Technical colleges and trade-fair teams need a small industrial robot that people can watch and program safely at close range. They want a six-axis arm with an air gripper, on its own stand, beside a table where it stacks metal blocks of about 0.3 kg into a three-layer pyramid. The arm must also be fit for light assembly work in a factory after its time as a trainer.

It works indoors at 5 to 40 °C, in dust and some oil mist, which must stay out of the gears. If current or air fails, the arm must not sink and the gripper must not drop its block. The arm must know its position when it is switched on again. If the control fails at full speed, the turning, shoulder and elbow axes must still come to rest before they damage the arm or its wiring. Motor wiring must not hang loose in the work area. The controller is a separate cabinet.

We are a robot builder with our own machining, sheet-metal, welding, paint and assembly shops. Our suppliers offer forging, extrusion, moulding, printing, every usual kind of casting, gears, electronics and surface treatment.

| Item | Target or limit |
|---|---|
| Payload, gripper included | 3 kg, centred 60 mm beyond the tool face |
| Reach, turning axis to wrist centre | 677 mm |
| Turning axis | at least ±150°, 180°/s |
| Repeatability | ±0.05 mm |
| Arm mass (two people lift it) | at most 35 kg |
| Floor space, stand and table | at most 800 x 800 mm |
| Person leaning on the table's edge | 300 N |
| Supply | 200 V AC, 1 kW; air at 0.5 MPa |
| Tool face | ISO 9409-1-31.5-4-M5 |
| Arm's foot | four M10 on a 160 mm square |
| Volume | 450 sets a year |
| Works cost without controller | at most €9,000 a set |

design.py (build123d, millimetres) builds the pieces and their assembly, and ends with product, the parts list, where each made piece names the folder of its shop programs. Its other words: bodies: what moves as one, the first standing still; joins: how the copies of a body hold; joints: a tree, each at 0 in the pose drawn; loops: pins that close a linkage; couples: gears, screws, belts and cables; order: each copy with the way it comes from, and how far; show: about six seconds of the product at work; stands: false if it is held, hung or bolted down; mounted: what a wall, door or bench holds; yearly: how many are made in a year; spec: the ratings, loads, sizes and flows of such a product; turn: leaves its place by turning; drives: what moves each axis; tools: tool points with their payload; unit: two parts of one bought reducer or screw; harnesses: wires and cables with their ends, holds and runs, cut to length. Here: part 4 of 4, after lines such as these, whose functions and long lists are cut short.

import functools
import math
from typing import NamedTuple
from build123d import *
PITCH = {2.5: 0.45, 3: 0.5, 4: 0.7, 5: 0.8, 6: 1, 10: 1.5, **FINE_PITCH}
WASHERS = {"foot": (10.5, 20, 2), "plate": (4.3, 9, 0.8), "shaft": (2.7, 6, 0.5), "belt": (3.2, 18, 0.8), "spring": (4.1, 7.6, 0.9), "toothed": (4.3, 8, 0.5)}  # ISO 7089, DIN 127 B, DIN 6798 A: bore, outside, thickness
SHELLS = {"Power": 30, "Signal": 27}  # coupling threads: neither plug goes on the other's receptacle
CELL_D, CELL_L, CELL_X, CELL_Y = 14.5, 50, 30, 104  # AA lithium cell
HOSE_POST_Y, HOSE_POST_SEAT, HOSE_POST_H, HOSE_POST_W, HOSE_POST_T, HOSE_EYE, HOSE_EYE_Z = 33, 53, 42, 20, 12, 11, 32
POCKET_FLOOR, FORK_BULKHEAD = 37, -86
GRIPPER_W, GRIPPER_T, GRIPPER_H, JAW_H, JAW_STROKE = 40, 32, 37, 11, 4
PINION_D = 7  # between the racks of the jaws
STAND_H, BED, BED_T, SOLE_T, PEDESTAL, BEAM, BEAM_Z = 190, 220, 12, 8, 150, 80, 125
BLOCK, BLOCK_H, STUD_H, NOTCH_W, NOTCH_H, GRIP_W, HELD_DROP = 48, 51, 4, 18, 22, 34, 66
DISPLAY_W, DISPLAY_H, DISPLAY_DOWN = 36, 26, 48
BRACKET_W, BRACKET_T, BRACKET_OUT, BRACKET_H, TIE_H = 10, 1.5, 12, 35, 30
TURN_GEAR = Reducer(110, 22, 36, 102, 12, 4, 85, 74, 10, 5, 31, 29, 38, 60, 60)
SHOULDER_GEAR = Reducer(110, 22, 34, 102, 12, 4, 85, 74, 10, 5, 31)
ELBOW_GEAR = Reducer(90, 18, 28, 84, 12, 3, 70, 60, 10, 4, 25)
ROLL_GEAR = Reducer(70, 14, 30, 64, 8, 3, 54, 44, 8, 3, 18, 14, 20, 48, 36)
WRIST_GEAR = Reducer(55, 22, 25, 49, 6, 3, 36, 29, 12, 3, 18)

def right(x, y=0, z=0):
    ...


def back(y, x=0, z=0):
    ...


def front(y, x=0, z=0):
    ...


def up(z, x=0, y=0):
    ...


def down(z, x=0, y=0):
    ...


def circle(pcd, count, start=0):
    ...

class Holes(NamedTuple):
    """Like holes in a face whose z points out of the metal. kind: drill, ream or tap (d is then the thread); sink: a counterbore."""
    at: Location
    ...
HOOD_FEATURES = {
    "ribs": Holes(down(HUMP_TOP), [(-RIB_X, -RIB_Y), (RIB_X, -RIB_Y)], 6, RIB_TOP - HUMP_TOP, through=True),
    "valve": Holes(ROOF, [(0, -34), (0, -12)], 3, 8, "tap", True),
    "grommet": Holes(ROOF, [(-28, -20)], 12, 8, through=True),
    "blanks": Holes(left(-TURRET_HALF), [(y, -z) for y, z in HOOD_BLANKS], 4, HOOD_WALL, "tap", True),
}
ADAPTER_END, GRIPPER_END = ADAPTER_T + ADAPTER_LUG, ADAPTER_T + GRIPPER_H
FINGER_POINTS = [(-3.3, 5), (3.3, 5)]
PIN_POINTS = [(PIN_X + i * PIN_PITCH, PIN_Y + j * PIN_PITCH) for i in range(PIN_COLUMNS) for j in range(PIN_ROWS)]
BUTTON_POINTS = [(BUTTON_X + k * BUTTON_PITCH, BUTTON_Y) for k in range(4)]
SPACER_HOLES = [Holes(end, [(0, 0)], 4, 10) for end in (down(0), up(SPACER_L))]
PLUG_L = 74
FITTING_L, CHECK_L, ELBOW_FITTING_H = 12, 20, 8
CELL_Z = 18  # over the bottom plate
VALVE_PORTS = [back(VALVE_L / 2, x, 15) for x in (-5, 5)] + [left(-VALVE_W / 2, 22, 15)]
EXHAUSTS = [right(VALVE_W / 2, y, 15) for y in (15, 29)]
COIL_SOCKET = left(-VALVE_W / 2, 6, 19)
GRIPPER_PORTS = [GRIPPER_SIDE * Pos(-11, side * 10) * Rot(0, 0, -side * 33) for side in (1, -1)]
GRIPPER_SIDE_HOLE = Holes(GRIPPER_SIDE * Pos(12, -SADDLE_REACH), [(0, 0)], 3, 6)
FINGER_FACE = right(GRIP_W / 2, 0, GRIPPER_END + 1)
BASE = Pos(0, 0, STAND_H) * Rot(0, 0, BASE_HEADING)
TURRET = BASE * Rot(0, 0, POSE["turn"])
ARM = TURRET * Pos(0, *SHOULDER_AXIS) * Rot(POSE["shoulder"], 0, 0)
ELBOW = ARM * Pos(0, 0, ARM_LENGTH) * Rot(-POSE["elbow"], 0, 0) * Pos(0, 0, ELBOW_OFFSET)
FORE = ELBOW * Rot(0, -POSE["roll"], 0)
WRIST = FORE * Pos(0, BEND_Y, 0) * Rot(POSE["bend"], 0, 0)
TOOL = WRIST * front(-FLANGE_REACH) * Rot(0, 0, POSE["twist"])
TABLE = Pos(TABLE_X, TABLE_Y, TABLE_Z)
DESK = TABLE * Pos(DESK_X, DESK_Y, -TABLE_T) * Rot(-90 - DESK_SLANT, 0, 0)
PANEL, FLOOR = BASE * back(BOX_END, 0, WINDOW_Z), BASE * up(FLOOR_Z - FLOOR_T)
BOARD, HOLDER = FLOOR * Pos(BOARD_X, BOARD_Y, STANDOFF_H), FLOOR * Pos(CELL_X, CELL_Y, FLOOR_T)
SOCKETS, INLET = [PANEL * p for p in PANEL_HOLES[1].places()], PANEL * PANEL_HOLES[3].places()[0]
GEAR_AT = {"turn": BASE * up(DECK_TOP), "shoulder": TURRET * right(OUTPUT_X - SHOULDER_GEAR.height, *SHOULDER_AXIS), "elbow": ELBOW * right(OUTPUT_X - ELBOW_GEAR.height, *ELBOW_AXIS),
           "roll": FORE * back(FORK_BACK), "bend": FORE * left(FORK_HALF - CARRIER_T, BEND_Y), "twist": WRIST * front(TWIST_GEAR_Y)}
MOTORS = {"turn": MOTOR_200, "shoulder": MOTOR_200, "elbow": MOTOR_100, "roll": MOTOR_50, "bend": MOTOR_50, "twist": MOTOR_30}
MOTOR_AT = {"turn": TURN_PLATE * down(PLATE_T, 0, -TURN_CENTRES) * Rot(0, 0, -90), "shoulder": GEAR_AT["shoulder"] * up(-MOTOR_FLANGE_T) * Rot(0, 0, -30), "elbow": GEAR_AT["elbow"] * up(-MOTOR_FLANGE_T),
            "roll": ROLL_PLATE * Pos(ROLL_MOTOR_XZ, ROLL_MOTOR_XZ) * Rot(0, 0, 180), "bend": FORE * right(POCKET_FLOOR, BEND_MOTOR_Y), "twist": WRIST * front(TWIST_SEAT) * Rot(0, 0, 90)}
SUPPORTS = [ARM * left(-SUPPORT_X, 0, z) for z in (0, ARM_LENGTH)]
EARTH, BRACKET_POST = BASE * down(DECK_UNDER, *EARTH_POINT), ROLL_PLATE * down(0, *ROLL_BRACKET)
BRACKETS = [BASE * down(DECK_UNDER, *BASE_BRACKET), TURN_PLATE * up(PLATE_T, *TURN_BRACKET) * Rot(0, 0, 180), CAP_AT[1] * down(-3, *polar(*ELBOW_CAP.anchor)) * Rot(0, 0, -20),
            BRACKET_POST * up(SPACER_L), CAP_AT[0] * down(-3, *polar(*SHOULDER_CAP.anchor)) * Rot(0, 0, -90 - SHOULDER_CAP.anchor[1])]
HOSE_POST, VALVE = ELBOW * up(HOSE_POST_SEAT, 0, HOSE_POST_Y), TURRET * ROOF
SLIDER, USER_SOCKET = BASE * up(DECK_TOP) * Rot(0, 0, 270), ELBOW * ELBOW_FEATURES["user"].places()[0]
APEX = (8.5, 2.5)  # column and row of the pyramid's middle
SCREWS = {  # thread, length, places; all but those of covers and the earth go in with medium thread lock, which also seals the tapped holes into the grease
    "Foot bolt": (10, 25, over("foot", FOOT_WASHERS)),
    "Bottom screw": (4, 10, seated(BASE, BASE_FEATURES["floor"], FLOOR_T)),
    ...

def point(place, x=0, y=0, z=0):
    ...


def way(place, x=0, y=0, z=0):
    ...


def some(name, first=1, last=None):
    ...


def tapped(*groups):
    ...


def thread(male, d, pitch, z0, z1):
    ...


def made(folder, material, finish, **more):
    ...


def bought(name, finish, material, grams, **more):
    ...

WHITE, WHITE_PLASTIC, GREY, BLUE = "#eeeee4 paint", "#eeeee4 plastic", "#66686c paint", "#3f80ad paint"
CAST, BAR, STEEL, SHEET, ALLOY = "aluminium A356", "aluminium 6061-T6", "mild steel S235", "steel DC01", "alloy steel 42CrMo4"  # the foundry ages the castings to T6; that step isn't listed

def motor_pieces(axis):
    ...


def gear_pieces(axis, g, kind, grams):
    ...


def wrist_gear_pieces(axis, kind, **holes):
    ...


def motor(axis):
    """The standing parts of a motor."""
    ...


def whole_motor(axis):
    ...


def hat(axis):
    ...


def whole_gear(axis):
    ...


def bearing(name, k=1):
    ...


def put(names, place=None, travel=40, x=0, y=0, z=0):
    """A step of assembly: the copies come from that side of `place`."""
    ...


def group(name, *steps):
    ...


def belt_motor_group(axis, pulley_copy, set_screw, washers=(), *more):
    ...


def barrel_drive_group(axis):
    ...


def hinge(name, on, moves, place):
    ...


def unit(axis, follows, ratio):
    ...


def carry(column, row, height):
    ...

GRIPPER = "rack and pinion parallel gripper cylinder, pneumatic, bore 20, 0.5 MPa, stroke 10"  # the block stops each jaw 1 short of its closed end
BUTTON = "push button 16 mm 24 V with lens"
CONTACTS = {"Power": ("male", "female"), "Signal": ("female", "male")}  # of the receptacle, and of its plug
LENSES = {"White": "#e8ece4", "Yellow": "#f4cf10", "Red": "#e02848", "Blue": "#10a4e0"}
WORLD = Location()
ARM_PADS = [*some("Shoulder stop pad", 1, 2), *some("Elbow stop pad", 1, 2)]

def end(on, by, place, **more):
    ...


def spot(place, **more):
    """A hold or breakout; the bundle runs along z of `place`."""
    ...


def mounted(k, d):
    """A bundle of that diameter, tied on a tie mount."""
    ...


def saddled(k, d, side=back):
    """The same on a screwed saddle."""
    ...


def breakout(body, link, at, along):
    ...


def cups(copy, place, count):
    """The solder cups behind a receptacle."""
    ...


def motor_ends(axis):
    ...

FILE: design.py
def motor_wires(start, first, served, onward_plug=None):
    """The wires and encoder cables of a harness that takes over the axes from number `first` on, ends those it serves at their motors, and hands on the rest."""
    wires, cables = [], []
    for k, axis in enumerate(list(MOTORS)[first - 1:]):
        amps = {200: 1.6, 100: 0.9, 50: 0.6, 30: 0.5}[MOTORS[axis].watts]
        size, n, (to, place) = 24 if amps > 0.8 else 26, first + k, (axis, 0) if k < served else (onward_plug, k - served)
        power = [(f"U{n}", size, "red", amps), (f"V{n}", size, "white", amps), (f"W{n}", size, "blue", amps), (f"PE{n}", 18, "green-yellow", 0), (f"BRAKE{n}+", 26, "yellow", 0.35), (f"BRAKE{n}-", 26, "brown", 0.35)]
        cores = [(f"ENC{n}_+5V", "red", 0.15), (f"ENC{n}_GND", "black", 0.15), (f"DATA{n}+", "blue", 0.02), (f"DATA{n}-", "white", 0.02), (f"SCREEN{n}", "screen", 0)]
        wires += [[net, f"{start} power.{6 * k + pin}", f"{to} power.{6 * place + pin}", f"AWG{gauge} PTFE flex {colour}", load] for pin, (net, gauge, colour, load) in enumerate(power, 1)]
        wires += [[net, f"backup.{2 * k + pin}" if first == 1 else f"{start} encoder.{7 * k + 5 + pin}", f"{to} encoder.{7 * place + 5 + pin}", f"AWG28 PTFE flex {colour}", 0.001]
                  for pin, net, colour in ((1, "VBAT", "orange"), (2, "GND", "grey"))]
        cables.append({"kind": "4x0.08 screened twisted pair robot cable, ETFE", "d": 2.6, "from": f"{start} encoder", "to": f"{to} encoder",
                       "cores": [[net, str((5 if first == 1 else 7) * k + pin), str(7 * place + pin), colour, load] for pin, (net, colour, load) in enumerate(cores, 1)]})
    return wires, cables


def user_wires(start, first, to, to_first):
    return [[f"USER{k + 1}", f"{start}.{first + k}", f"{to}.{to_first + k}", f"AWG26 PTFE flex {colour}", 1] for k, colour in enumerate(("brown", "white", "blue", "black"))]


def inline(name, columns, places, mates, side):
    """One side's halves of the two plug pairs between harnesses; those behind a guide tube get their housings after threading."""
    return {f"{name} {kind}": {"by": f"{plug} 2x{count}", "mates": f"{mates}.{name} {kind}", "body": body, "at": point(p), "out": way(p, z=side), "row": way(p, x=1), "fitted_in_place": mates == "Arm"}
            for kind, plug, count, (body, p) in zip(("power", "encoder"), ("Micro-Fit", "DF11"), columns, places)}


def hose(start, finish):
    return {"kind": "PU hose 4x2.5 light blue", "d": 4, "from": start, "to": finish}


def onward(x, z):
    """Where a cable goes on along the floor to the controller's cabinet."""
    return {"by": "open", "at": [x, BED / 2 + 60, z], "out": [0, -1, 0]}


def via(link, *points):
    return [point(link, *p) for p in points]


HOOD_PLUGS = [("turret", TURRET * up(250, x, -24) * Rot(0, 0, 90)) for x in (-46, -36)]  # they part, so that the turn belt comes off over the harness
REAR_PLUGS = [("elbow housing", ELBOW * right(-2, 98, z)) for z in (-54, -44)]  # and the roll belt
HOOD_COLUMNS, REAR_COLUMNS = (12, 16), (6, 7)
BASE_WIRES, ARM_WIRES, FORE_WIRES = motor_wires("socket", 1, 2, "arm"), motor_wires("arm", 3, 2, "fore"), motor_wires("fore", 5, 2)
HARNESSES = [
    {"name": "Base", "after": "Nose screw-1",
     "ends": {"socket power": cups("Power socket-1", SOCKETS[0], 37), "socket encoder": cups("Signal socket-1", SOCKETS[1], 36), "backup": {"board": "Battery board-1", "ref": "J3"},
              "earth": end("Earth screw-1", "ring M4", EARTH * front(0, 0, WASHERS["toothed"][2]), row=way(EARTH, z=1)),
              "air": end("Air inlet-1", "fitting", INLET * down(-14)), "supply": end("Non-return fitting-1", "fitting", VALVE * VALVE_PORTS[2] * up(CHECK_L)),
              "coil": end("Gripper valve-1", "JST ZH 2", VALVE * COIL_SOCKET, row=way(VALVE, y=1)), **motor_ends("turn"), **motor_ends("shoulder"), **inline("arm", HOOD_COLUMNS, HOOD_PLUGS, "Arm", -1)},
     "holds": {"box": breakout("base", BASE, (0, 108, 56), (0, -1, 0)), "slack": breakout("base", BASE, (-45, 35, 55), (-0.1, -1, 0.5)),
               "base": spot(BRACKETS[0] * back(0, BRACKET_OUT + 7.5, TIE_H), tie="Cable bracket-1"),
               "turret": spot(BRACKETS[1] * back(0, BRACKET_OUT + 7.5, TIE_H), tie="Cable bracket-2"), "deck": breakout("turret", TURRET, (-41, 14, 207), (0, -1, 0.2)),
               "hood": spot(VALVE * up(-2, *HOOD_FEATURES["grommet"].points[0]), by="Hood grommet-1", after="@hood"), "valve": breakout("turret", VALVE, (-46, -12, 28), (-1, 0.5, 0)),
               "neck": breakout("turret", TURRET, (-41, -72, 232), (0, -1, 1))},
     "runs": [["socket power", 70, "box"], ["socket encoder", 70, "box"], ["air", 70, "box"],
              ["backup", 130, *via(BASE, (-38, 150, 45), (-25, 148, 74)), "box"], ["earth", 100, *via(BASE, (-34, -15, 84), (-34, 15, 68)), "slack"], ["slack", 38, "base"],
              {"via": ["box", 175, *via(BASE, (20, 72, 50), (26, 45, 30), (-8, 54, 20), (-38, 56, 36)), "slack"], "cover": "ties"},  # slack: the connector plate comes 90 out, and the cell after it
              {"via": ["base", 510, *via(BASE, (-45, -38, 60), (-10, -62, 54), (35, -50, 44), (62, -15, 30), (50, 8, 20), (18, 4, 22), (0, 0, 52), (0, 0, 170)),
                       *via(TURRET, (6, 2, 205), (28, 22, 232), (28, 52, 230), (0, 70, 215), (-30, 60, 207)), "turret"], "cover": "braid"},  # a loop at each end of the guide tube shares the twist
              ["turret", 22, "deck"], ["deck", 100, *via(TURRET, (-32, 0, 232), (-22, 12, 258)), "turn power"], ["deck", 115, *via(TURRET, (-34, -2, 230), (-24, 14, 256)), "turn encoder"],
              ["deck", 110, *via(TURRET, (-30, -6, 235), (-22, -12, 262), (-27, -19, 282)), "hood", 39, "valve"], ["valve", 77, *via(VALVE, (-66, 6, 20), (-50, 22, 15)), "supply"], ["valve", 58, *via(VALVE, (-45, 4, 21)), "coil"],
              ["deck", 60, "arm power"], ["deck", 65, "arm encoder"],
              ["deck", 100, *via(TURRET, (-41, -35, 208)), "neck"], ["neck", 70, "shoulder power"], ["neck", 80, "shoulder encoder"]],
     "wires": [*BASE_WIRES[0], ["PE", "socket power.37", "earth.1", "AWG18 green-yellow"], *user_wires("socket encoder", 33, "arm encoder", 29),
               ["VALVE+", "socket encoder.31", "coil.1", "AWG26 PTFE flex white", 0.05], ["VALVE-", "socket encoder.32", "coil.2", "AWG26 PTFE flex grey", 0.05]],
     "cables": [hose("air", "supply"), *BASE_WIRES[1]]},
    {"name": "Arm", "after": "Nose screw-1",
     "ends": {**inline("arm", HOOD_COLUMNS, HOOD_PLUGS, "Base", 1), **motor_ends("elbow"), **motor_ends("roll"), **inline("fore", REAR_COLUMNS, REAR_PLUGS, "Forearm", -1),
              "user": end("User socket-1", "solder", USER_SOCKET * down(-5), pins={str(k): point(USER_SOCKET, x, y, -5) for k, (x, y) in enumerate(circle(3.4, 4, 45), 1)})},
     "holds": {"neck": breakout("turret", TURRET, (-8, -54, 292), (1, -0.8, 0.1)), "shoulder": spot(BRACKETS[4] * down(TIE_H, BRACKET_OUT + 5.5), tie="Cable bracket-5"),
               "arm low": saddled(2, 11, front), "arm high": saddled(3, 11, front),
               "elbow": spot(BRACKETS[2] * back(0, BRACKET_OUT + 5.5, TIE_H), tie="Cable bracket-3"), "rear": breakout("elbow housing", ELBOW, (-28, 56, -24), (0.1, 1, 0.3))},
     "runs": [["arm power", 70, "neck"], ["arm encoder", 65, "neck"], ["neck", 105, *via(TURRET, (10, -80, 298), (-8, -104, 304)), "shoulder"],
              {"via": ["shoulder", 196, *via(TURRET, (-61, -124, 303), (-78, -143, 300)), *via(ARM, (-100, -4, 18), (-99, -11, 50)), "arm low", 24, "arm high",
                       196, *via(ARM, (-99, -11, 210), (-100, -3, 242), (-84, 0, 260)), *via(ELBOW, (-60, 0, -60), (-43, 8, -53)), "elbow"], "cover": "braid"}, ["elbow", 45, "rear"],
              ["rear", 80, *via(ELBOW, (-18, 76, -42), (-22, 56, -57)), "elbow power"], ["rear", 110, *via(ELBOW, (-18, 76, -22), (-6, 78, -40), (-16, 56, -53)), "elbow encoder"],
              ["rear", 75, *via(ELBOW, (-30, 72, 8)), "roll power"], ["rear", 70, *via(ELBOW, (-28, 72, 0)), "roll encoder"],
              ["rear", 75, *via(ELBOW, (-36, 86, -38)), "fore power"], ["rear", 70, *via(ELBOW, (-32, 86, -30)), "fore encoder"],
              ["elbow", 148, *via(ELBOW, (-36, 34, -20), (-38, 22, 12), (-34, 2, 31), (-27, -14, 37), (-14, -21, 39), (-3, -27, 35)), "user"]],
     "wires": [*ARM_WIRES[0], *user_wires("arm encoder", 29, "user", 1)], "cables": ARM_WIRES[1]},
    {"name": "Forearm", "after": "Nose screw-1",
     "ends": {**inline("fore", REAR_COLUMNS, REAR_PLUGS, "Arm", 1), **motor_ends("bend"), **motor_ends("twist")},
     "holds": {"rear": breakout("elbow housing", ELBOW, (29, 91, -24), (0, -0.1, 1)), "roll": spot(BRACKETS[3] * front(0, BRACKET_OUT - BRACKET_T - 4, TIE_H), tie="Cable bracket-4"),
               "fork": spot(FORE * front(FORK_BULKHEAD + 1), by="Roll grommet-1"),
               "cheek": saddled(1, 5.2), "wrist": mounted(1, 5.2)},
     "runs": [["fore power", 44, "rear"], ["fore encoder", 37, "rear"], ["rear", 19, "roll"],
              {"via": ["roll", 305, *via(ELBOW, (26, 96, 20), (6, 104, 35), (-20, 104, 26), (-25, 94, 4), (-8, 68, -5), (-2, 30, -2), (0, -30, 0)), "fork"], "cover": "braid"},  # a loop under the cover, then along the axis
              ["fork", 47, *via(FORE, (-18, -98, -3)), "bend power"], ["fork", 105, *via(FORE, (-2, -106, 12), (-16, -104, 30), (-32, -91, 24), (-35, -97, 8)), "bend encoder"], ["fork", 122, *via(FORE, (-18, -105, -12), (-48, -116, -17), (-50, -142, -5)), "cheek"],
              {"via": ["cheek", 175, *via(FORE, (-54, -218, 0), (-53, -240, 0), (-40, -258, 0), (-28, -260, 0)), *via(WRIST, (-17, -3, 11), (-14, 2, 23)), "wrist"], "cover": "braid"},
              ["wrist", 42, *via(WRIST, (-4, 38, 30)), "twist power"], ["wrist", 40, *via(WRIST, (-10, 40, 28)), "twist encoder"]],
     "wires": FORE_WIRES[0], "cables": FORE_WIRES[1]},
    {"name": "Battery", "after": "Backup battery-1",
     "ends": {"cell": end("Backup battery-1", "lead", HOLDER * back(CELL_L, 0, CELL_Z), row=way(HOLDER, x=1), pitch=2), "board": {"board": "Battery board-1", "ref": "J1"}},
     "holds": {}, "runs": [["cell", 70, *via(HOLDER, (-12, CELL_L + 10, CELL_Z + 6)), "board"]],
     "wires": [["CELL1", "cell.1", "board.1", "AWG26 red", 0.001], ["GND", "cell.2", "board.2", "AWG26 black", 0.001]]},
    {"name": "Gripper air", "after": "Swivel fitting-1",  # the valve at rest feeds port B, so the jaws stay shut without current; the non-return fitting keeps their air in if the supply fails
     "ends": {**{f"valve {name}": end(f"Air fitting-{k + 1}", "fitting", VALVE * VALVE_PORTS[k] * up(FITTING_L)) for k, name in enumerate("AB")},
              **{name: end(f"Swivel fitting-{k + 1}", "fitting", TOOL * GRIPPER_PORTS[k] * right(FITTING_L - 2, 0, ELBOW_FITTING_H)) for k, name in enumerate(("close", "open"))}},
     "holds": {"pair": breakout("turret", VALVE, (-24, 88, 28), (-1, 0, 0.2)), "arm": saddled(5, 8), "post": spot(HOSE_POST * right(0, 0, HOSE_EYE_Z), by="Hose bush-1"), "tool": saddled(4, 8)},
     "runs": [["valve A", 41, "pair"], ["valve B", 48, "pair"],
              ["pair", 435, *via(TURRET, (-100, 40, 300), (-135, -80, 300)), *via(ARM, (-125, 0, 50)), "arm", 350, *via(ARM, (-128, 0, 230)), *via(ELBOW, (-95, 15, 50)), "post",
               765, *via(ELBOW, (85, 2, 82), (145, -55, 52), (188, -130, 22), (204, -205, 2), (194, -268, -12), (152, -314, -34), (88, -330, -70)), *via(TOOL, (16, 56, 31), (-20, 46, 31)), "tool"],
              ["tool", 15.6, "close"], ["tool", 15.6, "open"]],
     "cables": [hose("valve B", "close"), hose("valve A", "open")]},
    *[{"name": f"{name} cable",
       "ends": {"plug": {**end(f"{name} socket-1", "M40 40", SOCKETS[k] * up(PLUG_L)), "drawn": f"{name} plug-1", "keyed": f"M{SHELLS[name]} coupling, {CONTACTS[name][1]} contacts"}, "cabinet": onward(155 + 25 * k, 7)},
       "holds": {}, "runs": [["plug", 545 - 50 * k, *via(BASE, (30 - 48 * k, 310, 20), (50 - 50 * k, 315, -75), (45 - 45 * k, 245, -160), (-50 - 30 * k, 165 + 25 * k, -183)), "cabinet"]],
       "cables": [{"kind": f"screened robot {name.lower()} cable, black", "d": 13, "from": "plug", "to": "cabinet", "amps": amps}]} for k, (name, amps) in enumerate((("Power", 1.6), ("Signal", 0.15)))],
    {"name": "Air supply", "ends": {"inlet": end("Air inlet-1", "fitting", INLET * up(14)), "compressor": onward(137, 3)}, "holds": {},
     "runs": [["inlet", 500, *via(BASE, (10, 260, 15), (45, 305, -60), (50, 240, -160), (-30, 145, -187)), "compressor"]], "cables": [hose("inlet", "compressor")]},
    {"name": "Table",
     "ends": {**{name: end(f"Button-{k + 1}", "solder", TABLE * down(-28, *BUTTON_POINTS[k]), row=[1, 0, 0], pitch=9) for k, name in enumerate(LENSES)},
              "display": end("Display-1", "lead", DESK * up(14, 0, DISPLAY_DOWN), row=[1, 0, 0], pitch=3), "cabinet": {**onward(106, 4), "row": [1, 0, 0], "pitch": 5}},
     "holds": {"fan": breakout("base", TABLE, (205, 70, -38), (1, 0.4, 0.3)), **{f"tie {k}": mounted(k, 4.5) for k in range(2, 9)}},
     "runs": [*[[name, length, "fan"] for name, length in zip((*LENSES, "display"), (135, 85, 62, 95, 88))],
              {"via": ["fan", 150, "tie 2", 150, *via(TABLE, (362, 118, -50)), "tie 3", 150, "tie 4", 150, "tie 5", 150, "tie 6", 138, "tie 7", 128, "tie 8", 120, "cabinet"], "cover": "grey sleeve"}],
     "wires": [*[[f"{name.upper()}{pin}", f"{name}.{pin}", f"cabinet.{2 * k + pin}", f"AWG26 {name.lower() if pin == 1 else 'black'}", 0.01] for k, name in enumerate(LENSES) for pin in (1, 2)],
               *[[net, f"display.{pin}", f"cabinet.{8 + pin}", f"AWG26 {colour}", 0.05] for pin, (net, colour) in enumerate((("+24V", "brown"), ("GND", "black"), ("COUNT", "grey")), 1)]]},
]

product = {
    "name": "Six-axis industrial robot arm with air gripper and block table",
    "yearly": 450,
    "pieces": {
        "Base": made("base", CAST, GREY),
        "Turret": made("turret", CAST, WHITE),
        "Turret hood": made("turret_hood", CAST, WHITE),
        "Lower arm": made("lower_arm", CAST, WHITE),
        "Cable arm": made("cable_arm", CAST, WHITE),
        "Elbow housing": made("elbow_housing", CAST, WHITE),
        "Forearm": made("forearm", CAST, WHITE),
        "Wrist body": made("wrist_body", CAST, WHITE),
        "Arm cover": made("arm_cover", "ABS V0", WHITE_PLASTIC),
        "Elbow cover": made("elbow_cover", "ABS V0", WHITE_PLASTIC),
        "Forearm cover": made("forearm_cover", "ABS V0", WHITE_PLASTIC),
        "Wrist cover": made("wrist_cover", "aluminium 5052-H32", WHITE),
        "Wrist nose": made("wrist_nose", BAR, WHITE),
        "Shoulder end cap": made("shoulder_end_cap", BAR, WHITE),
        "Elbow end cap": made("elbow_end_cap", BAR, WHITE),
        "Shoulder gear housing": made("shoulder_gear_housing", BAR, WHITE),
        "Elbow gear housing": made("elbow_gear_housing", BAR, WHITE),
        "Twist motor flange": made("twist_motor_flange", BAR, "aluminium"),
        "Bend carrier": made("bend_carrier", BAR, "aluminium"),
        "Wrist trunnion": made("wrist_trunnion", BAR, "aluminium"),
        "Turn guide tube": made("turn_tube", BAR, "aluminium"),
        "Roll guide tube": made("roll_tube", BAR, "aluminium"),
        "Turn pulley": made("turn_pulley", BAR, "aluminium"),
        "Turn motor pulley": made("turn_pinion", BAR, "aluminium"),
        "Roll pulley": made("roll_pulley", BAR, "aluminium"),
        "Small motor pulley": made("small_pinion", BAR, "aluminium"),
        "Bend pulley": made("bend_pulley", "stainless steel 303", "stainless steel"),
        "Motor post": made("motor_post", "stainless steel 303", "stainless steel"),
        "Turn stop slider": made("turn_stop_slider", "steel C45", "blackened steel"),
        "Shoulder stop ring": made("shoulder_stop_ring", "steel C45", "blackened steel"),
        "Elbow stop ring": made("elbow_stop_ring", "steel C45", "blackened steel"),
        "Rating plate": made("rating_plate", "aluminium 5052-H32", "#2b2b2e paint"),
        "Turn motor plate": made("turn_motor_plate", STEEL, "zinc steel"),
        "Roll motor plate": made("roll_motor_plate", STEEL, "zinc steel"),
        "Bend motor plate": made("bend_motor_plate", STEEL, "zinc steel"),
        "Cable bracket": made("cable_bracket", SHEET, "zinc steel"),
        "Bottom plate": made("bottom_plate", SHEET, "zinc steel"),
        "Connector plate": made("connector_plate", STEEL, GREY),
        "Battery board": made("battery_board", "FR4", "green"),
        "Tool flange": made("tool_flange", "steel C45", "zinc steel"),
        "Tool adapter": made("tool_adapter", BAR, "aluminium"),
        "Finger": made("finger", "steel C45", "blackened steel"),
        "Hose post": made("hose_post", BAR, "aluminium"),
        "Sole plate": made("sole_plate", STEEL, BLUE),
        "Pedestal": made("pedestal", STEEL, BLUE),
        "Stand beam": made("stand_beam", STEEL, BLUE),
        "Bed plate": made("bed_plate", STEEL, BLUE),
        "Table leg": made("table_leg", STEEL, BLUE),
        "Table top": made("table_top", STEEL, BLUE),
        "Display box": made("display_box", SHEET, BLUE),
        "Pin plate": made("pin_plate", BAR, "aluminium"),
        "Block": made("block", BAR, "aluminium"),
        **{name: piece for axis in MOTORS for name, piece in motor_pieces(axis).items()},  # short robot types on catalogue flanges; that of the twist has a shaft seal
        **gear_pieces("Turn", TURN_GEAR, "SHF-25-80-2UH, hollow shaft,", (220, 600, 730, 340)),
        **gear_pieces("Shoulder", SHOULDER_GEAR, "SHF-25-160-2SO", (120, 470, 520, 200)),
        **gear_pieces("Elbow", ELBOW_GEAR, "SHF-20-120-2SO", (80, 280, 320, 130)),
        **gear_pieces("Roll", ROLL_GEAR, "SHF-14-50-2UH, hollow shaft,", (100, 170, 300, 140)),
        **wrist_gear_pieces("Bend", "CSD-14-100-2UH", threads=tapped(Holes(down(0), circle(WRIST_GEAR.pcd, 6, 30), 3, 8))),
        **wrist_gear_pieces("Twist", "CSD-14-50-2UH"),
        "Turn belt": bought("timing belt HTD 219-3M-6, 3 mm pitch", "black rubber", "rubber CR", 4),
        "Roll belt": bought("timing belt HTD 135-3M-6, 3 mm pitch", "black rubber", "rubber CR", 2),
        "Bend belt": bought("timing belt HTD 297-3M-4, 3 mm pitch", "black rubber", "rubber CR", 3),  # slit to this width by its seller
        "Arm bearing inner ring": bought("ball bearing 6810-2RS 50 x 65 x 7", "steel", "bearing steel 100Cr6", 20),
        "Arm bearing outer ring": bought("ball bearing 6810-2RS 50 x 65 x 7", "steel", "bearing steel 100Cr6", 32),
        "Wrist bearing inner ring": {"bought": "BEARING 6805"},
        "Wrist bearing outer ring": {"bought": "BEARING 6805"},
        **{f"{name} bearing {ring} ring": {"bought": f"BEARING {number}"} for name, number in (("Input", 695), ("Tail", 685)) for ring in ("inner", "outer")},  # sealed; they shut the bend reducer's grease in
        "Shoulder O-ring": {"bought": "ORING 64x1"},
        "Elbow O-ring": {"bought": "ORING 52x1"},
        "Grease nipple": bought("grease nipple DIN 71412 A M6", "brass", "brass C360", 2.5, threads=thread(True, 6, 1, 0, -5.5)),
        "Vent plug": {"bought": "ISO4026 M6x6", "finish": "zinc steel"},  # with thread sealant; out while grease is pumped in
        "Twist gear cap": bought("rubber sealing cap 11 x 4", "black rubber", "rubber NBR", 0.3),
        "Hood seal": bought("self-adhesive closed-cell foam tape 4 x 1.5", "#c8c8c0 plastic", "EPDM foam", 0.5),
        "Retaining ring": bought("circlip DIN 471 50 x 2", "blackened steel", "spring steel", 10, flexible=True),
        "Shoulder oil seal": bought("rotary shaft lip seal 14 x 24 x 4", "black rubber", "rubber NBR", 4),
        "Elbow oil seal": bought("rotary shaft lip seal 8 x 18 x 4", "black rubber", "rubber NBR", 3),
        "Flange seal": bought("axial dust seal for a 40 shaft", "#d8242a plastic", "silicone", 3),
        "Turn buffer": bought("urethane buffer bar 95 Shore A, 22 x 14, 37 long", "black rubber", "TPU", 13),
        "Shoulder stop pad": bought("urethane buffer bar 60 Shore D, 9.5 x 21, 42 long", "black rubber", "TPU", 10),
        "Elbow stop pad": bought("urethane buffer bar 60 Shore D, 7 x 21, 19 long", "black rubber", "TPU", 3.3),
        "Port cap": bought("rubber blanking cap for a 22 hole", "black rubber", "rubber NBR", 3),
        "Hood grommet": bought("rubber grommet 7 x 12", "black rubber", "rubber NBR", 1),
        "Roll grommet": bought("split rubber grommet 7.5 x 11", "black rubber", "rubber NBR", 1),
        "Hose bush": bought("rubber cable bush 8 x 11 x 12", "black rubber", "rubber NBR", 0.7),
        "Tie saddle": bought("screw-down cable tie saddle", "white plastic", "PA6", 0.4),
        "Tie mount": bought("self-adhesive cable tie mount 10 x 10", "white plastic", "PA6", 0.2),
        **{f"{name} socket": bought(f"round panel receptacle M{d}, 40 {CONTACTS[name][0]} contacts with solder cups, keyed", "zinc steel", "aluminium A380", 45, threads=thread(True, d, 1.5, 18, 6)) for name, d in SHELLS.items()},
        **{f"{name} plug": bought(f"round cable plug M{d}, 40 {CONTACTS[name][1]} contacts, with coupling nut and cable clamp", "zinc steel", "aluminium A380", 110, threads=thread(False, d, 1.5, 8, 18)) for name, d in SHELLS.items()},
        "User socket": bought("panel socket M8 x 1, 4 contacts with solder cups, 30 V 4 A", "chrome", "brass C360", 4, threads=thread(True, 8, PITCH[8], 0, -5)),
        "Air inlet": bought("push-in bulkhead union for 4 mm tube, M10", "chrome", "brass C360", 12, threads=thread(True, 10, 1, 0, -10)),
        "Air fitting": bought("push-in fitting M5 for 4 mm tube", "chrome", "brass C360", 3, threads=thread(True, 5, 0.8, 0, -4)),
        "Non-return fitting": bought("push-in fitting M5 for 4 mm tube, with non-return valve", "chrome", "brass C360", 6, threads=thread(True, 5, 0.8, 0, -4)),
        "Swivel fitting": bought("push-in swivel elbow M5 for 4 mm tube", "chrome", "brass C360", 5, threads=thread(True, 5, 0.8, 0, -4)),
        "Silencer": bought("sintered exhaust silencer M5", "brass", "brass C360", 2.5, threads=thread(True, 5, 0.8, 0, -4)),
        "Gripper valve": bought("5/2 solenoid valve 24 V 1 W, M5 ports, spring return, plug-in coil", "aluminium", "aluminium A380", 85, threads=tapped(*[Holes(p, [(0, 0)], 5, 5) for p in VALVE_PORTS + EXHAUSTS])),
        "Gripper body": bought(GRIPPER, "#1c9fe0 paint", BAR, 170, threads=tapped(*[Holes(p, [(0, 0)], 5, 5) for p in GRIPPER_PORTS], GRIPPER_SIDE_HOLE)),
        **{name: bought(GRIPPER, "steel", "stainless steel 420", 18, threads=tapped(Holes(FINGER_FACE, FINGER_POINTS, 3, 6.5))) for name in ("Right jaw", "Left jaw")},
        "Gripper pinion": bought(GRIPPER, "steel", "stainless steel 420", 2),
        "Backup battery": bought("primary lithium encoder backup cell ER6 3.6 V 2 Ah with lead", "#5a3a8c plastic", "stainless steel 304", 17),
        "Battery clip": bought("screw-down clip for an AA cell", "black plastic", "PA6", 8),
        "Inlet nut": {"bought": "ISO4035 M10x1"},
        "Standoff": {"bought": "STANDOFF M3x8"},
        "Foot dowel": {"bought": "ISO2338 6x18"},
        "Foot diamond pin": bought("hardened, ground diamond dowel pin 6 x 18, shank m6, head f7", "steel", "bearing steel 100Cr6", 3.3),
        "Slider screw": bought("shoulder screw ISO 7379 8 x 12, M6", "blackened steel", ALLOY, 12, threads=thread(True, 6, 1, 0, -11)),
        "Bracket spacer": bought("hexagon spacer M4 x 70, tapped at both ends", "zinc steel", "mild steel S235", 21, threads=tapped(*SPACER_HOLES)),
        "Saddle spacer": bought("spacer tube 3.2 x 6 x 13", "aluminium", BAR, 0.7),
        "Shaft washer": {"bought": "ISO7089 M2.5"},
        "Belt washer": bought("penny washer 3.2 x 18 x 0.8", "stainless steel", "stainless steel 304", 1.6),
        "Belt washer screw": {"bought": "ISO7380 M3x5"},  # with thread lock
        "Rating plate screw": {"bought": "ISO7380 M3x6"},
        "Blanking screw": {"bought": "ISO7380 M4x5", "finish": WHITE},
        "Bonding screw": {"bought": "ISO7380 M4x8", "finish": "brass"},  # for the cell's own bonding lead
        "Turn stop pin": bought("hardened dowel pin ISO 8734 12 m6 x 28", "steel", "bearing steel 100Cr6", 24),
        "Flange dowel": {"bought": "ISO2338 5x10"},
        "Locating pin": {"bought": "ISO2338 3x12"},
        "Long set screw": {"bought": "ISO4026 M3x6"},  # the set screws and the stud go in with thread lock
        "Post stud": bought("threaded stud DIN 976 M6 x 16", "zinc steel", "bolt steel 23MnB4", 3, threads=thread(True, 6, 1, 0, 16)),
        "Plate washer": {"bought": "ISO7089 M4"},
        "Foot washer": {"bought": "ISO7089 M10"},
        "Lock washer": bought("lock washer DIN 127 B 4", "zinc steel", "spring steel", 0.2),  # this and the next are drawn as flat rings
        "Earth washer": bought("serrated lock washer DIN 6798 A 4.3", "zinc steel", "spring steel", 0.1),
        "Display": bought("snap-in LED counter display 24 V", "#2a0c12 plastic", "ABS", 15),
        "Button": bought(BUTTON, "chrome", "PBT-GF30", 14, threads=thread(True, 16, 1, 0, -18)),
        "Button ring": bought("knurled fixing ring M16 x 1", "black plastic", "PA6", 1, threads=thread(False, 16, 1, 0, 5)),
        **{f"{name} lens": bought(BUTTON, f"{colour} plastic", "PC", 2) for name, colour in LENSES.items()},
        **{name: {"bought": f"ISO4762 M{d}x{length}", **({"finish": WHITE} if "hub" in name else {"finish": "zinc steel"} if "cover" in name.lower() else {})} for name, (d, length, _) in SCREWS.items()},
    },
    "bodies": {
        "base": ["Bed plate-1", "Base-1"],
        "turret": ["Turret-1", "Turn circular spline-1", *some("Turret screw"), *some("Motor post", 1, 4), *some("Post screw", 1, 4), *some("Plate washer", 1, 4), *some("Plate screw", 1, 4),
                   "Turn motor plate-1", *motor("Turn"), *some("Turn motor screw"), "Turn belt-1", "Cable bracket-2", "Bracket screw-2", "Turret hood-1", *some("Hood screw"), "Gripper valve-1", *some("Valve screw"),
                   "Hood grommet-1", "Hood seal-1", *some("Blanking screw", 1, 2), *some("Air fitting", 1, 2), "Non-return fitting-1", *some("Silencer", 1, 2), "Shoulder gear housing-1", "Shoulder oil seal-1", *motor("Shoulder"), *some("Shoulder motor screw"), *hat("Shoulder"), *some("Shoulder gear screw"),
                   "Shoulder end cap-1", *some("End cap screw", 1, 6), "Shoulder stop ring-1", "Arm bearing inner ring-1", "Retaining ring-1", "Cable bracket-5", "Bracket screw-5"],
        "lower arm": ["Lower arm-1", "Shoulder circular spline-1", "Elbow circular spline-1", *some("Shoulder hub screw"), *some("Elbow hub screw"), *ARM_PADS,
                      "Shoulder O-ring-1", "Elbow O-ring-1", *some("Grease nipple", 1, 2), *some("Vent plug", 1, 2)],
        "cable arm": ["Cable arm-1", *some("Arm bearing outer ring", 1, 2), *some("Tie saddle", 2, 3), *some("Saddle screw", 2, 3), "Arm cover-1", *some("Arm cover screw"), "Saddle spacer-1", "Tie saddle-5", "Hose saddle screw-1"],
        "elbow housing": ["Elbow housing-1", "Elbow cover-1", *some("Elbow cover screw"), *some("Blanking screw", 3, 4), "Port cap-1", "Hose post-1", "Hose bush-1", "Post stud-1", "Elbow gear housing-1", "Elbow oil seal-1", *motor("Elbow"),
                          *some("Elbow motor screw"), *hat("Elbow"), *some("Elbow gear screw"), "Elbow end cap-1", *some("End cap screw", 7), "Elbow stop ring-1", "User socket-1", "Arm bearing inner ring-2", "Retaining ring-2",
                          *some("Cable bracket", 3, 4), *some("Bracket screw", 3, 4), "Roll circular spline-1", *some("Bulkhead screw"), *some("Motor post", 5, 6), "Bracket spacer-1", *some("Post screw", 5),
                          *some("Plate washer", 5, 6), *some("Plate screw", 5, 6), "Plate washer-11", "Plate screw-11", "Roll motor plate-1", *motor("Roll"), *some("Lock washer", 1, 2), *some("Roll motor screw"), "Roll belt-1"],
        "forearm": ["Forearm-1", *hat("Roll"), *some("Roll gear screw"), "Roll guide tube-1", "Roll grommet-1", *some("Forearm cover", 1, 2), *some("Forearm cover screw"), *some("Cover nose screw"),
                    "Bend motor plate-1", *motor("Bend"), *some("Lock washer", 3, 4), *some("Bend motor screw"), *some("Plate washer", 7, 10), *some("Plate screw", 7, 10), "Bend belt-1", "Bend carrier-1", "Bend circular spline-1",
                    *some("Bend gear screw"), *some("Carrier screw"), "Wrist trunnion-1", "Wrist bearing inner ring-1", "Input bearing outer ring-1", "Tie saddle-1", "Saddle screw-1"],
        "wrist": ["Wrist body-1", "Bend flexspline-1", *some("Wrist screw"), "Wrist bearing outer ring-1", "Tail bearing outer ring-1", "Wrist cover-1", *some("Wrist cover screw"), "Twist motor flange-1", *motor("Twist"),
                  *some("Twist motor screw"), "Twist circular spline-1", "Wrist nose-1", *some("Nose screw"), "Tie mount-1"],
        "flange": ["Tool flange-1", "Twist flexspline-1", *some("Flange screw"), "Flange seal-1", "Flange dowel-1", "Tool adapter-1", *some("Adapter screw"), "Gripper body-1", *some("Gripper screw"),
                   "Twist gear cap-1", *some("Swivel fitting", 1, 2), "Tie saddle-4", "Saddle screw-4", "Block-14"],
        "right jaw": ["Right jaw-1", "Finger-1", *some("Finger screw", 1, 2)],
        "left jaw": ["Left jaw-1", "Finger-2", *some("Finger screw", 3)],
        "jaw pinion": ["Gripper pinion-1"],
        "turn input": ["Turn wave generator-1", "Turn pulley-1", "Long set screw-1"],
        "turn rotor": ["Turn motor rotor-1", "Turn motor pulley-1", "Long set screw-2"],
        "shoulder rotor": ["Shoulder motor rotor-1", "Shoulder wave generator-1", "Shoulder shaft screw with thread lock-1"],
        "elbow rotor": ["Elbow motor rotor-1", "Elbow wave generator-1", "Elbow shaft screw with thread lock-1"],
        "roll input": ["Roll wave generator-1", "Roll pulley-1", "Long set screw-3"],
        "roll rotor": ["Roll motor rotor-1", "Small motor pulley-1", "Long set screw-4"],
        "bend input": ["Bend wave generator-1", "Bend pulley-1", "Belt washer-1", "Belt washer screw-1", "Input bearing inner ring-1", "Tail bearing inner ring-1", "Shaft washer-1", "Bend shaft screw with thread lock-1"],
        "bend rotor": ["Bend motor rotor-1", "Small motor pulley-2", "Long set screw-5"],
        "twist rotor": ["Twist motor rotor-1", "Twist wave generator-1", "Twist shaft screw with thread lock-1"],
    },
    "joins": [
        ["Pedestal-1", "Sole plate-1", "weld"], ["Bed plate-1", "Pedestal-1", "weld"], ["Stand beam-1", "Pedestal-1", "weld"], ["Stand beam-1", "Table leg-1", "weld"],
        ["Table leg-1", "Sole plate-1", "weld"], ["Table top-1", "Table leg-1", "weld"], ["Display box-1", "Table top-1", "weld"],  # MIG fillets
        *[[pin, "Bed plate-1", "press"] for pin in ("Foot dowel-1", "Foot diamond pin-1")],  # the relieved one takes up the error of their spacing
        *[[pin, "Pin plate-1", "press"] for pin in some("Locating pin", 1, len(PIN_POINTS))],
        *[[block, "Pin plate-1", "rests"] for block in some("Block", 1, 9)],
        *[[f"Block-{10 + 2 * i + j}", f"Block-{1 + 3 * (i + a) + j + b}", "rests"] for i in (0, 1) for j in (0, 1) for a in (0, 1) for b in (0, 1)],
        *[[standoff, "Bottom plate-1", "press"] for standoff in some("Standoff", 1, 4)],  # self-clinching
        ["Display-1", "Display box-1", "snap"], ["Backup battery-1", "Battery clip-1", "clamp"],  # the clip grips by its own spring, but is drawn at the cell's size
        ["Turn guide tube-1", "Base-1", "glue"], ["Roll guide tube-1", "Forearm-1", "glue"],  # retaining compound
        ["Turn stop pin-1", "Turn stop slider-1", "press"], *[[pad, "Base-1", "glue"] for pad in some("Turn buffer", 1, 2)],
        ["Arm bearing outer ring-2", "Cable arm-1", "glue"],  # gap-filling retaining compound, which cures with both hubs in place
        ["Arm bearing outer ring-1", "Cable arm-1", "press"], ["Input bearing outer ring-1", "Bend carrier-1", "press"], ["Wrist bearing outer ring-1", "Wrist body-1", "press"],  # light, with retaining compound; the inner rings slide on their seats
        ["Shoulder oil seal-1", "Shoulder gear housing-1", "press"], ["Elbow oil seal-1", "Elbow gear housing-1", "press"], ["Flange seal-1", "Tool flange-1", "press"],
        ["Port cap-1", "Elbow housing-1", "press"], ["Hood grommet-1", "Turret hood-1", "press"], ["Roll grommet-1", "Roll guide tube-1", "press"],
        *[[pad, "Lower arm-1", "glue"] for pad in ARM_PADS], ["Hood seal-1", "Turret hood-1", "glue"], ["Hose bush-1", "Hose post-1", "glue"],
        *[[f"Tie mount-{k}", f"{piece}-1", "glue"] for k, piece in enumerate(("Wrist body", "Table top", *["Table leg"] * 2, *["Sole plate"] * 4), 1)],
        ["Twist gear cap-1", "Twist flexspline-1", "press"],
    ],
    "joints": [
        hinge("turn", "base", "turret", GEAR_AT["turn"] * up(12)),
        hinge("shoulder", "turret", "lower arm", GEAR_AT["shoulder"] * up(12)),
        hinge("elbow", "lower arm", "elbow housing", GEAR_AT["elbow"] * down(10)),
        hinge("roll", "elbow housing", "forearm", GEAR_AT["roll"] * down(8)),
        hinge("bend", "forearm", "wrist", GEAR_AT["bend"] * down(18)),
        hinge("twist", "wrist", "flange", GEAR_AT["twist"] * up(18)),
        hinge("cable arm pivot", "turret", "cable arm", SUPPORTS[0] * down(3.5)),  # on the shoulder axis; the loop below makes it follow the lower arm
        {"name": "grip", "type": "slide", "on": "flange", "moves": "right jaw", "at": point(TOOL, 12, 0, GRIPPER_END - 5), "axis": way(TOOL, x=1), "range": [0, JAW_STROKE]},
        {"name": "second jaw", "type": "slide", "on": "flange", "moves": "left jaw", "at": point(TOOL, -12, 0, GRIPPER_END - 5), "axis": way(TOOL, x=-1), "range": [0, JAW_STROKE]},
        hinge("jaw pinion", "flange", "jaw pinion", TOOL * up(GRIPPER_END - 12)),
        hinge("turn input", "turret", "turn input", GEAR_AT["turn"] * up(30)),
        hinge("turn rotor", "turret", "turn rotor", MOTOR_AT["turn"]),
        hinge("shoulder rotor", "turret", "shoulder rotor", MOTOR_AT["shoulder"]),
        hinge("elbow rotor", "elbow housing", "elbow rotor", MOTOR_AT["elbow"]),
        hinge("roll input", "elbow housing", "roll input", GEAR_AT["roll"] * down(25)),
        hinge("roll rotor", "elbow housing", "roll rotor", MOTOR_AT["roll"]),
        hinge("bend input", "forearm", "bend input", GEAR_AT["bend"] * down(1)),
        hinge("bend rotor", "forearm", "bend rotor", MOTOR_AT["bend"]),
        hinge("twist rotor", "wrist", "twist rotor", MOTOR_AT["twist"]),
    ],
    "loops": [{"between": ["cable arm", "elbow housing"], "at": point(SUPPORTS[1], z=3.5), "axis": way(ARM, x=1)}],
    "couples": [
        unit("Turn", "turn input", 80), unit("Shoulder", "shoulder rotor", 161), unit("Elbow", "elbow rotor", 121),
        unit("Roll", "roll input", -50), unit("Bend", "bend input", -100), unit("Twist", "twist rotor", -50),
        {"follows": "turn rotor", "drive": "turn input", "between": ["Turn motor pulley-1", "Turn pulley-1"], "belt": "Turn belt-1"},
        {"follows": "roll rotor", "drive": "roll input", "between": ["Small motor pulley-1", "Roll pulley-1"], "belt": "Roll belt-1"},
        {"follows": "bend rotor", "drive": "bend input", "between": ["Small motor pulley-2", "Bend pulley-1"], "belt": "Bend belt-1"},
        {"follows": "jaw pinion", "drive": "grip", "ratio": -360 / (math.pi * PINION_D), "between": ["Gripper pinion-1", "Right jaw-1"], "unit": True},
        {"follows": "second jaw", "drive": "jaw pinion", "ratio": -math.pi * PINION_D / 360, "between": ["Left jaw-1", "Gripper pinion-1"], "unit": True},
    ],
    "drives": [  # the lesser of motor x ratio x 0.7 and the reducer's rating; the seals of the turn's hollow shaft first take 0.5 N m of the 0.98 that its belt brings
        *[{"joint": axis.lower(), "by": [f"{axis} motor stator-1", f"{axis} motor rotor-1"], "rated": rated, "peak": peak, "speed": speed, "brake": True}
          for axis, rated, peak, speed in (("Turn", 26, 80, 210), ("Shoulder", 67, 176, 170), ("Elbow", 27, 81, 225), ("Roll", 5.4, 18, 300), ("Bend", 5.4, 19, 300), ("Twist", 3.3, 10, 420))],
        {"joint": "grip", "by": ["Gripper body-1", "Right jaw-1"], "rated": 130, "peak": 130, "speed": 50},  # the piston's force less friction, shared by both jaws
    ],
    "tools": [{"on": "Tool flange-1", "at": point(TOOL), "payload_kg": 3}],
    "order": [
        put("Base-1"), put(["Turn guide tube-1", "Rating plate-1"], WORLD, z=1), put([*some("Rating plate screw", 1, 2), "Bonding screw-1"], WORLD, z=1), put("Cable bracket-1", WORLD, 100, z=-1), put("Bracket screw-1", WORLD, 110, z=-1),
        group("turn gear", put(whole_gear("Turn")), put("Turn pulley-1", WORLD, z=1), put("Long set screw-1", TURRET, x=1)),
        put("@turn gear", WORLD, 80, z=1), put(some("Turn gear screw"), WORLD, 80, z=1),
        group("turn stop", put("Turn stop slider-1"), put("Turn stop pin-1", WORLD, z=1)), put("@turn stop", WORLD, z=1), put([*some("Slider screw", 1, 2), *some("Turn buffer", 1, 2)], WORLD, z=1),
        group("turret", put("Turret-1"), put(some("Motor post", 1, 4), TURRET, 140, y=1), put(some("Post screw", 1, 4), WORLD, z=-1)),
        put("@turret", WORLD, 70, z=1), put(some("Turret screw"), WORLD, 200, z=1), put("Turn belt-1", WORLD, 200, z=1),
        belt_motor_group("Turn", "Turn motor pulley-1", "Long set screw-2"),
        {"put": ["@Turn motor"], "path": [[0, 0, 26], [30 * v for v in way(TURRET, y=1)], [0, 0, 190]]}, put([*some("Plate washer", 1, 4), "Cable bracket-2"], WORLD, 180, z=1), put([*some("Plate screw", 1, 4), "Bracket screw-2"], WORLD, 180, z=1),
        barrel_drive_group("Shoulder"), put("@Shoulder drive", TURRET, 150, x=1), put("Shoulder stop ring-1", TURRET, x=1), put(some("Shoulder gear screw"), TURRET, 60, x=1),
        group("shoulder cap", put("Shoulder end cap-1"), put("Cable bracket-5", TURRET, x=1), put("Bracket screw-5", TURRET, 50, x=1)),
        put("@shoulder cap", TURRET, 50, x=-1), put(some("End cap screw", 1, 6), TURRET, x=-1),
        group("lower arm", put("Lower arm-1"), put(ARM_PADS, ARM, x=-1), put([*some("Grease nipple", 1, 2), *some("Vent plug", 1, 2)], ARM, x=1)),
        put("Shoulder O-ring-1", ARM, x=1), put("@lower arm", ARM, x=1), put(some("Shoulder hub screw"), ARM, x=1),
        group("fork", put("Forearm-1"), put("Roll guide tube-1", FORE, y=1), put(whole_gear("Roll"), FORE, 70, y=1), put(some("Roll gear screw"), FORE, 70, y=1), put("Roll pulley-1", FORE, y=1),
              put("Long set screw-3", ELBOW, x=1), {"put": ["Roll grommet-1"], "path": [[9 * v for v in way(FORE, y=-1)], [70 * v for v in way(FORE, x=-1)]]}),
        barrel_drive_group("Elbow"),
        belt_motor_group("Roll", "Small motor pulley-1", "Long set screw-4", some("Lock washer", 1, 2), put("Bracket spacer-1", ELBOW, 90, y=1), put("Plate washer-11", ELBOW, y=-1), put("Plate screw-11", ELBOW, y=-1)),
        group("elbow cap", put("Elbow end cap-1"), put("Cable bracket-3", ELBOW, x=1), put("Bracket screw-3", ELBOW, 50, x=1)),
        group("upper arm", put("Elbow housing-1"), put(some("Motor post", 5, 6), ELBOW, 120, y=1), put(some("Post screw", 5), ELBOW, 50, y=-1), put("@fork", ELBOW, 60, y=-1),
              put(some("Bulkhead screw"), ELBOW, 130, y=1), put("Roll belt-1", ELBOW, 120, y=1), put("@Roll motor", ELBOW, 120, y=1),
              put([*some("Plate washer", 5, 6), "Cable bracket-4"], ELBOW, 100, y=1), put([*some("Plate screw", 5, 6), "Bracket screw-4"], ELBOW, 100, y=1),
              put("@Elbow drive", ELBOW, 120, x=1), put(["Elbow stop ring-1", "Elbow O-ring-1"], ELBOW, x=1), put(some("Elbow gear screw"), ELBOW, 50, x=1), put("@elbow cap", ELBOW, 50, x=-1), put(some("End cap screw", 7), ELBOW, x=-1)),
        put("@upper arm", ELBOW, x=-1), put(some("Elbow hub screw"), ARM, x=1),
        group("cable arm", put("Cable arm-1"), put(bearing("Arm"), ARM, x=-1), put(some("Tie saddle", 2, 3), ARM, x=-1), put(some("Saddle screw", 2, 3), ARM, x=-1)),
        put("@cable arm", ARM, x=-1), put(bearing("Arm", 2), ARM, x=-1), put(some("Retaining ring", 1, 2), ARM, x=-1),

        group("bend gear", put("Bend carrier-1"), put(bearing("Input"), FORE, x=-1), put("Bend pulley-1", FORE, x=1), put(whole_gear("Bend"), FORE, x=-1), put(some("Bend gear screw"), FORE, x=1),
              put(bearing("Tail"), FORE, x=-1), put("Shaft washer-1", FORE, x=-1), put("Bend shaft screw with thread lock-1", FORE, x=-1)),
        put("Wrist body-1", FORE, 100, y=-1), put("@bend gear", FORE, x=1), put(some("Carrier screw", 1, 6), FORE, x=1), put(some("Wrist screw"), FORE, 90, x=-1),
        put(bearing("Wrist"), FORE, x=-1), put("Wrist trunnion-1", FORE, x=-1), put(some("Carrier screw", 7), FORE, x=-1),
        put("Tie saddle-1", FORE, x=-1), put("Saddle screw-1", FORE, x=-1), put("Tie mount-1", WRIST, z=1),
        belt_motor_group("Bend", "Small motor pulley-2", "Long set screw-5", some("Lock washer", 3, 4)),
        put("@Bend motor", FORE, 100, x=1), put(some("Plate washer", 7, 10), FORE, x=1), put(some("Plate screw", 7, 10), FORE, x=1),
        put("Bend belt-1", FORE, x=1), put("Belt washer-1", FORE, x=1), put("Belt washer screw-1", FORE, x=1),
        group("twist drive", put("Twist motor flange-1"), put(whole_motor("Twist"), WRIST, y=1), put(some("Twist motor screw"), WRIST, y=-1), put(whole_gear("Twist"), WRIST, y=-1),
              put("Twist shaft screw with thread lock-1", WRIST, y=-1), put("Twist gear cap-1", WRIST, y=-1)),
        put("@twist drive", TOOL, 110, z=1), put("Wrist nose-1", TOOL, z=1), put(some("Nose screw"), TOOL, 50, z=1),
        put("Tool flange-1", TOOL, z=1), put([*some("Flange screw"), "Flange dowel-1", "Flange seal-1"], TOOL, z=1),
        put("Earth washer-1", WORLD, 100, z=-1), put("Earth screw-1", WORLD, 110, z=-1),
        group("panel", put("Connector plate-1"), put("Air inlet-1", PANEL, z=1), put("Inlet nut-1", PANEL, z=-1), put(["Power socket-1", "Signal socket-1"], PANEL, z=1), put(some("Socket screw"), PANEL, z=1)),
        put("@panel", PANEL, z=1), put(some("Panel screw"), PANEL, z=1),  # the receptacles are soldered to their harness on the bench, before it is threaded
        group("bottom", put("Bottom plate-1"), put(some("Standoff", 1, 4), WORLD, z=-1), put(["Battery board-1", "Battery clip-1"], WORLD, z=1), put(some("Board screw") + some("Holder screw"), WORLD, z=1),
              put("Backup battery-1", BASE, 60, y=1)),
        put("@bottom", WORLD, z=-1), put(some("Bottom screw"), WORLD, z=-1),
        group("hood", put("Turret hood-1"), put(["Gripper valve-1", "Hood grommet-1"], VALVE, z=1), put(some("Valve screw"), VALVE, z=1), put(some("Air fitting", 1, 2), VALVE, y=1), put("Non-return fitting-1", VALVE, x=-1),
              put(some("Silencer", 1, 2), VALVE, x=1), put(some("Blanking screw", 1, 2), TURRET, x=-1), put("Hood seal-1", TURRET, y=-1)),
        put("@hood", WORLD, 210, z=1), put(some("Hood screw"), WORLD, 90, z=1),
        put("Arm cover-1", ARM, x=-1), put([*some("Arm cover screw"), "Saddle spacer-1"], ARM, x=-1), put("Tie saddle-5", ARM, x=-1), put("Hose saddle screw-1", ARM, x=-1),
        put("User socket-1", ELBOW, z=1), put(some("Blanking screw", 3, 4), ELBOW, x=-1), put("Elbow cover-1", ELBOW, y=1), put(some("Elbow cover screw"), ELBOW, 60, y=1),
        put("Forearm cover-1", FORE, x=1), put([*some("Forearm cover screw", 1, 4), "Cover nose screw-1"], FORE, x=1),
        put("Forearm cover-2", FORE, x=-1), put([*some("Forearm cover screw", 5), "Cover nose screw-2"], FORE, x=-1),
        put("Wrist cover-1", WRIST, z=1), put(some("Wrist cover screw"), WRIST, z=1),
        group("stand", put("Sole plate-1"), put(["Pedestal-1", "Table leg-1"], WORLD, z=1), put("Stand beam-1", WORLD, 120, x=-1), put(["Bed plate-1", "Table top-1"], WORLD, z=1),
              put("Display box-1", WORLD, 120, y=-1), put(["Foot dowel-1", "Foot diamond pin-1"], WORLD, z=1)),
        put("@stand", WORLD, z=-1),
        *[{"put": some(name, first, first + 1), "path": [[0, 0, 30], [side * 300, 0, 0]]} for name in ("Foot washer", "Foot bolt") for first, side in ((1, -1), (3, 1))],
        put(["Port cap-1", "Post stud-1"], ELBOW, z=1), put("Hose post-1", ELBOW, z=1), put("Hose bush-1", ELBOW, x=1),
        put("Tool adapter-1", TOOL, z=1), put(some("Adapter screw"), TOOL, z=1),
        group("gripper", put(["Gripper body-1", "Gripper pinion-1", "Right jaw-1", "Left jaw-1"]), put("Finger-1", TOOL, x=1), put(some("Finger screw", 1, 2), TOOL, x=1), put("Finger-2", TOOL, x=-1), put(some("Finger screw", 3), TOOL, x=-1)),
        put("@gripper", TOOL, z=1), put(some("Gripper screw"), TOOL, y=1), put("Tie saddle-4", TOOL, x=-1), put("Saddle screw-4", TOOL, x=-1), put(some("Swivel fitting", 1, 2), TOOL, x=-1),
        put(["Power plug-1", "Signal plug-1"], PANEL, z=1), put("Tie mount-2", WORLD, z=-1), put(some("Tie mount", 3, 4), WORLD, x=1), put(some("Tie mount", 5, 8), WORLD, z=1),
        *[put([f"Button-{k}", f"{name} lens-1"], WORLD, z=1) for k, name in enumerate(LENSES, 1)], put(some("Button ring", 1, 4), WORLD, 25, z=-1), put("Display-1", DESK, z=-1),
        group("pallet", put("Pin plate-1"), put(some("Locating pin", 1, len(PIN_POINTS)), WORLD, z=1)),
        put("@pallet", WORLD, z=1), put(some("Pin plate screw"), WORLD, z=1), put(some("Block", 1, 9), WORLD, 15, z=1), put(some("Block", 10, 13), WORLD, 15, z=1), put("Block-14", TOOL, 25, z=1),
    ],
    "show": [
        {"move": {"turn": -22, "shoulder": -38, "elbow": -2, "roll": 50, "bend": -40, "twist": -50}, "seconds": 1.4},
        {"move": {"turn": 46, "shoulder": -38, "elbow": -2, "roll": -50, "bend": -40, "twist": 70}, "seconds": 1.6},
        {"move": carry(*APEX, 2 * BLOCK_H + 50), "seconds": 1.3},
        {"move": carry(*APEX, 2 * BLOCK_H + 8), "seconds": 0.6},
        {"move": carry(*APEX, 2 * BLOCK_H + 0.1), "seconds": 0.5},
        {"move": {**carry(*APEX, 2 * BLOCK_H + 0.1), "grip": JAW_STROKE}, "seconds": 0.8},
    ],
    "harnesses": HARNESSES,
    "stands": False,
    "mounted": ["Sole plate-1"],  # by four M12 floor anchors, which aren't drawn; at fairs the set stands free
    "spec": {"grams": 30000 + 44000,  # estimates, and gripper, stand, table and blocks
             "volts": 200, "watts": 1000, "mates": [["Tool flange-1", "PCD 31.5"], ["Base-1", "holes 160"]]},
}
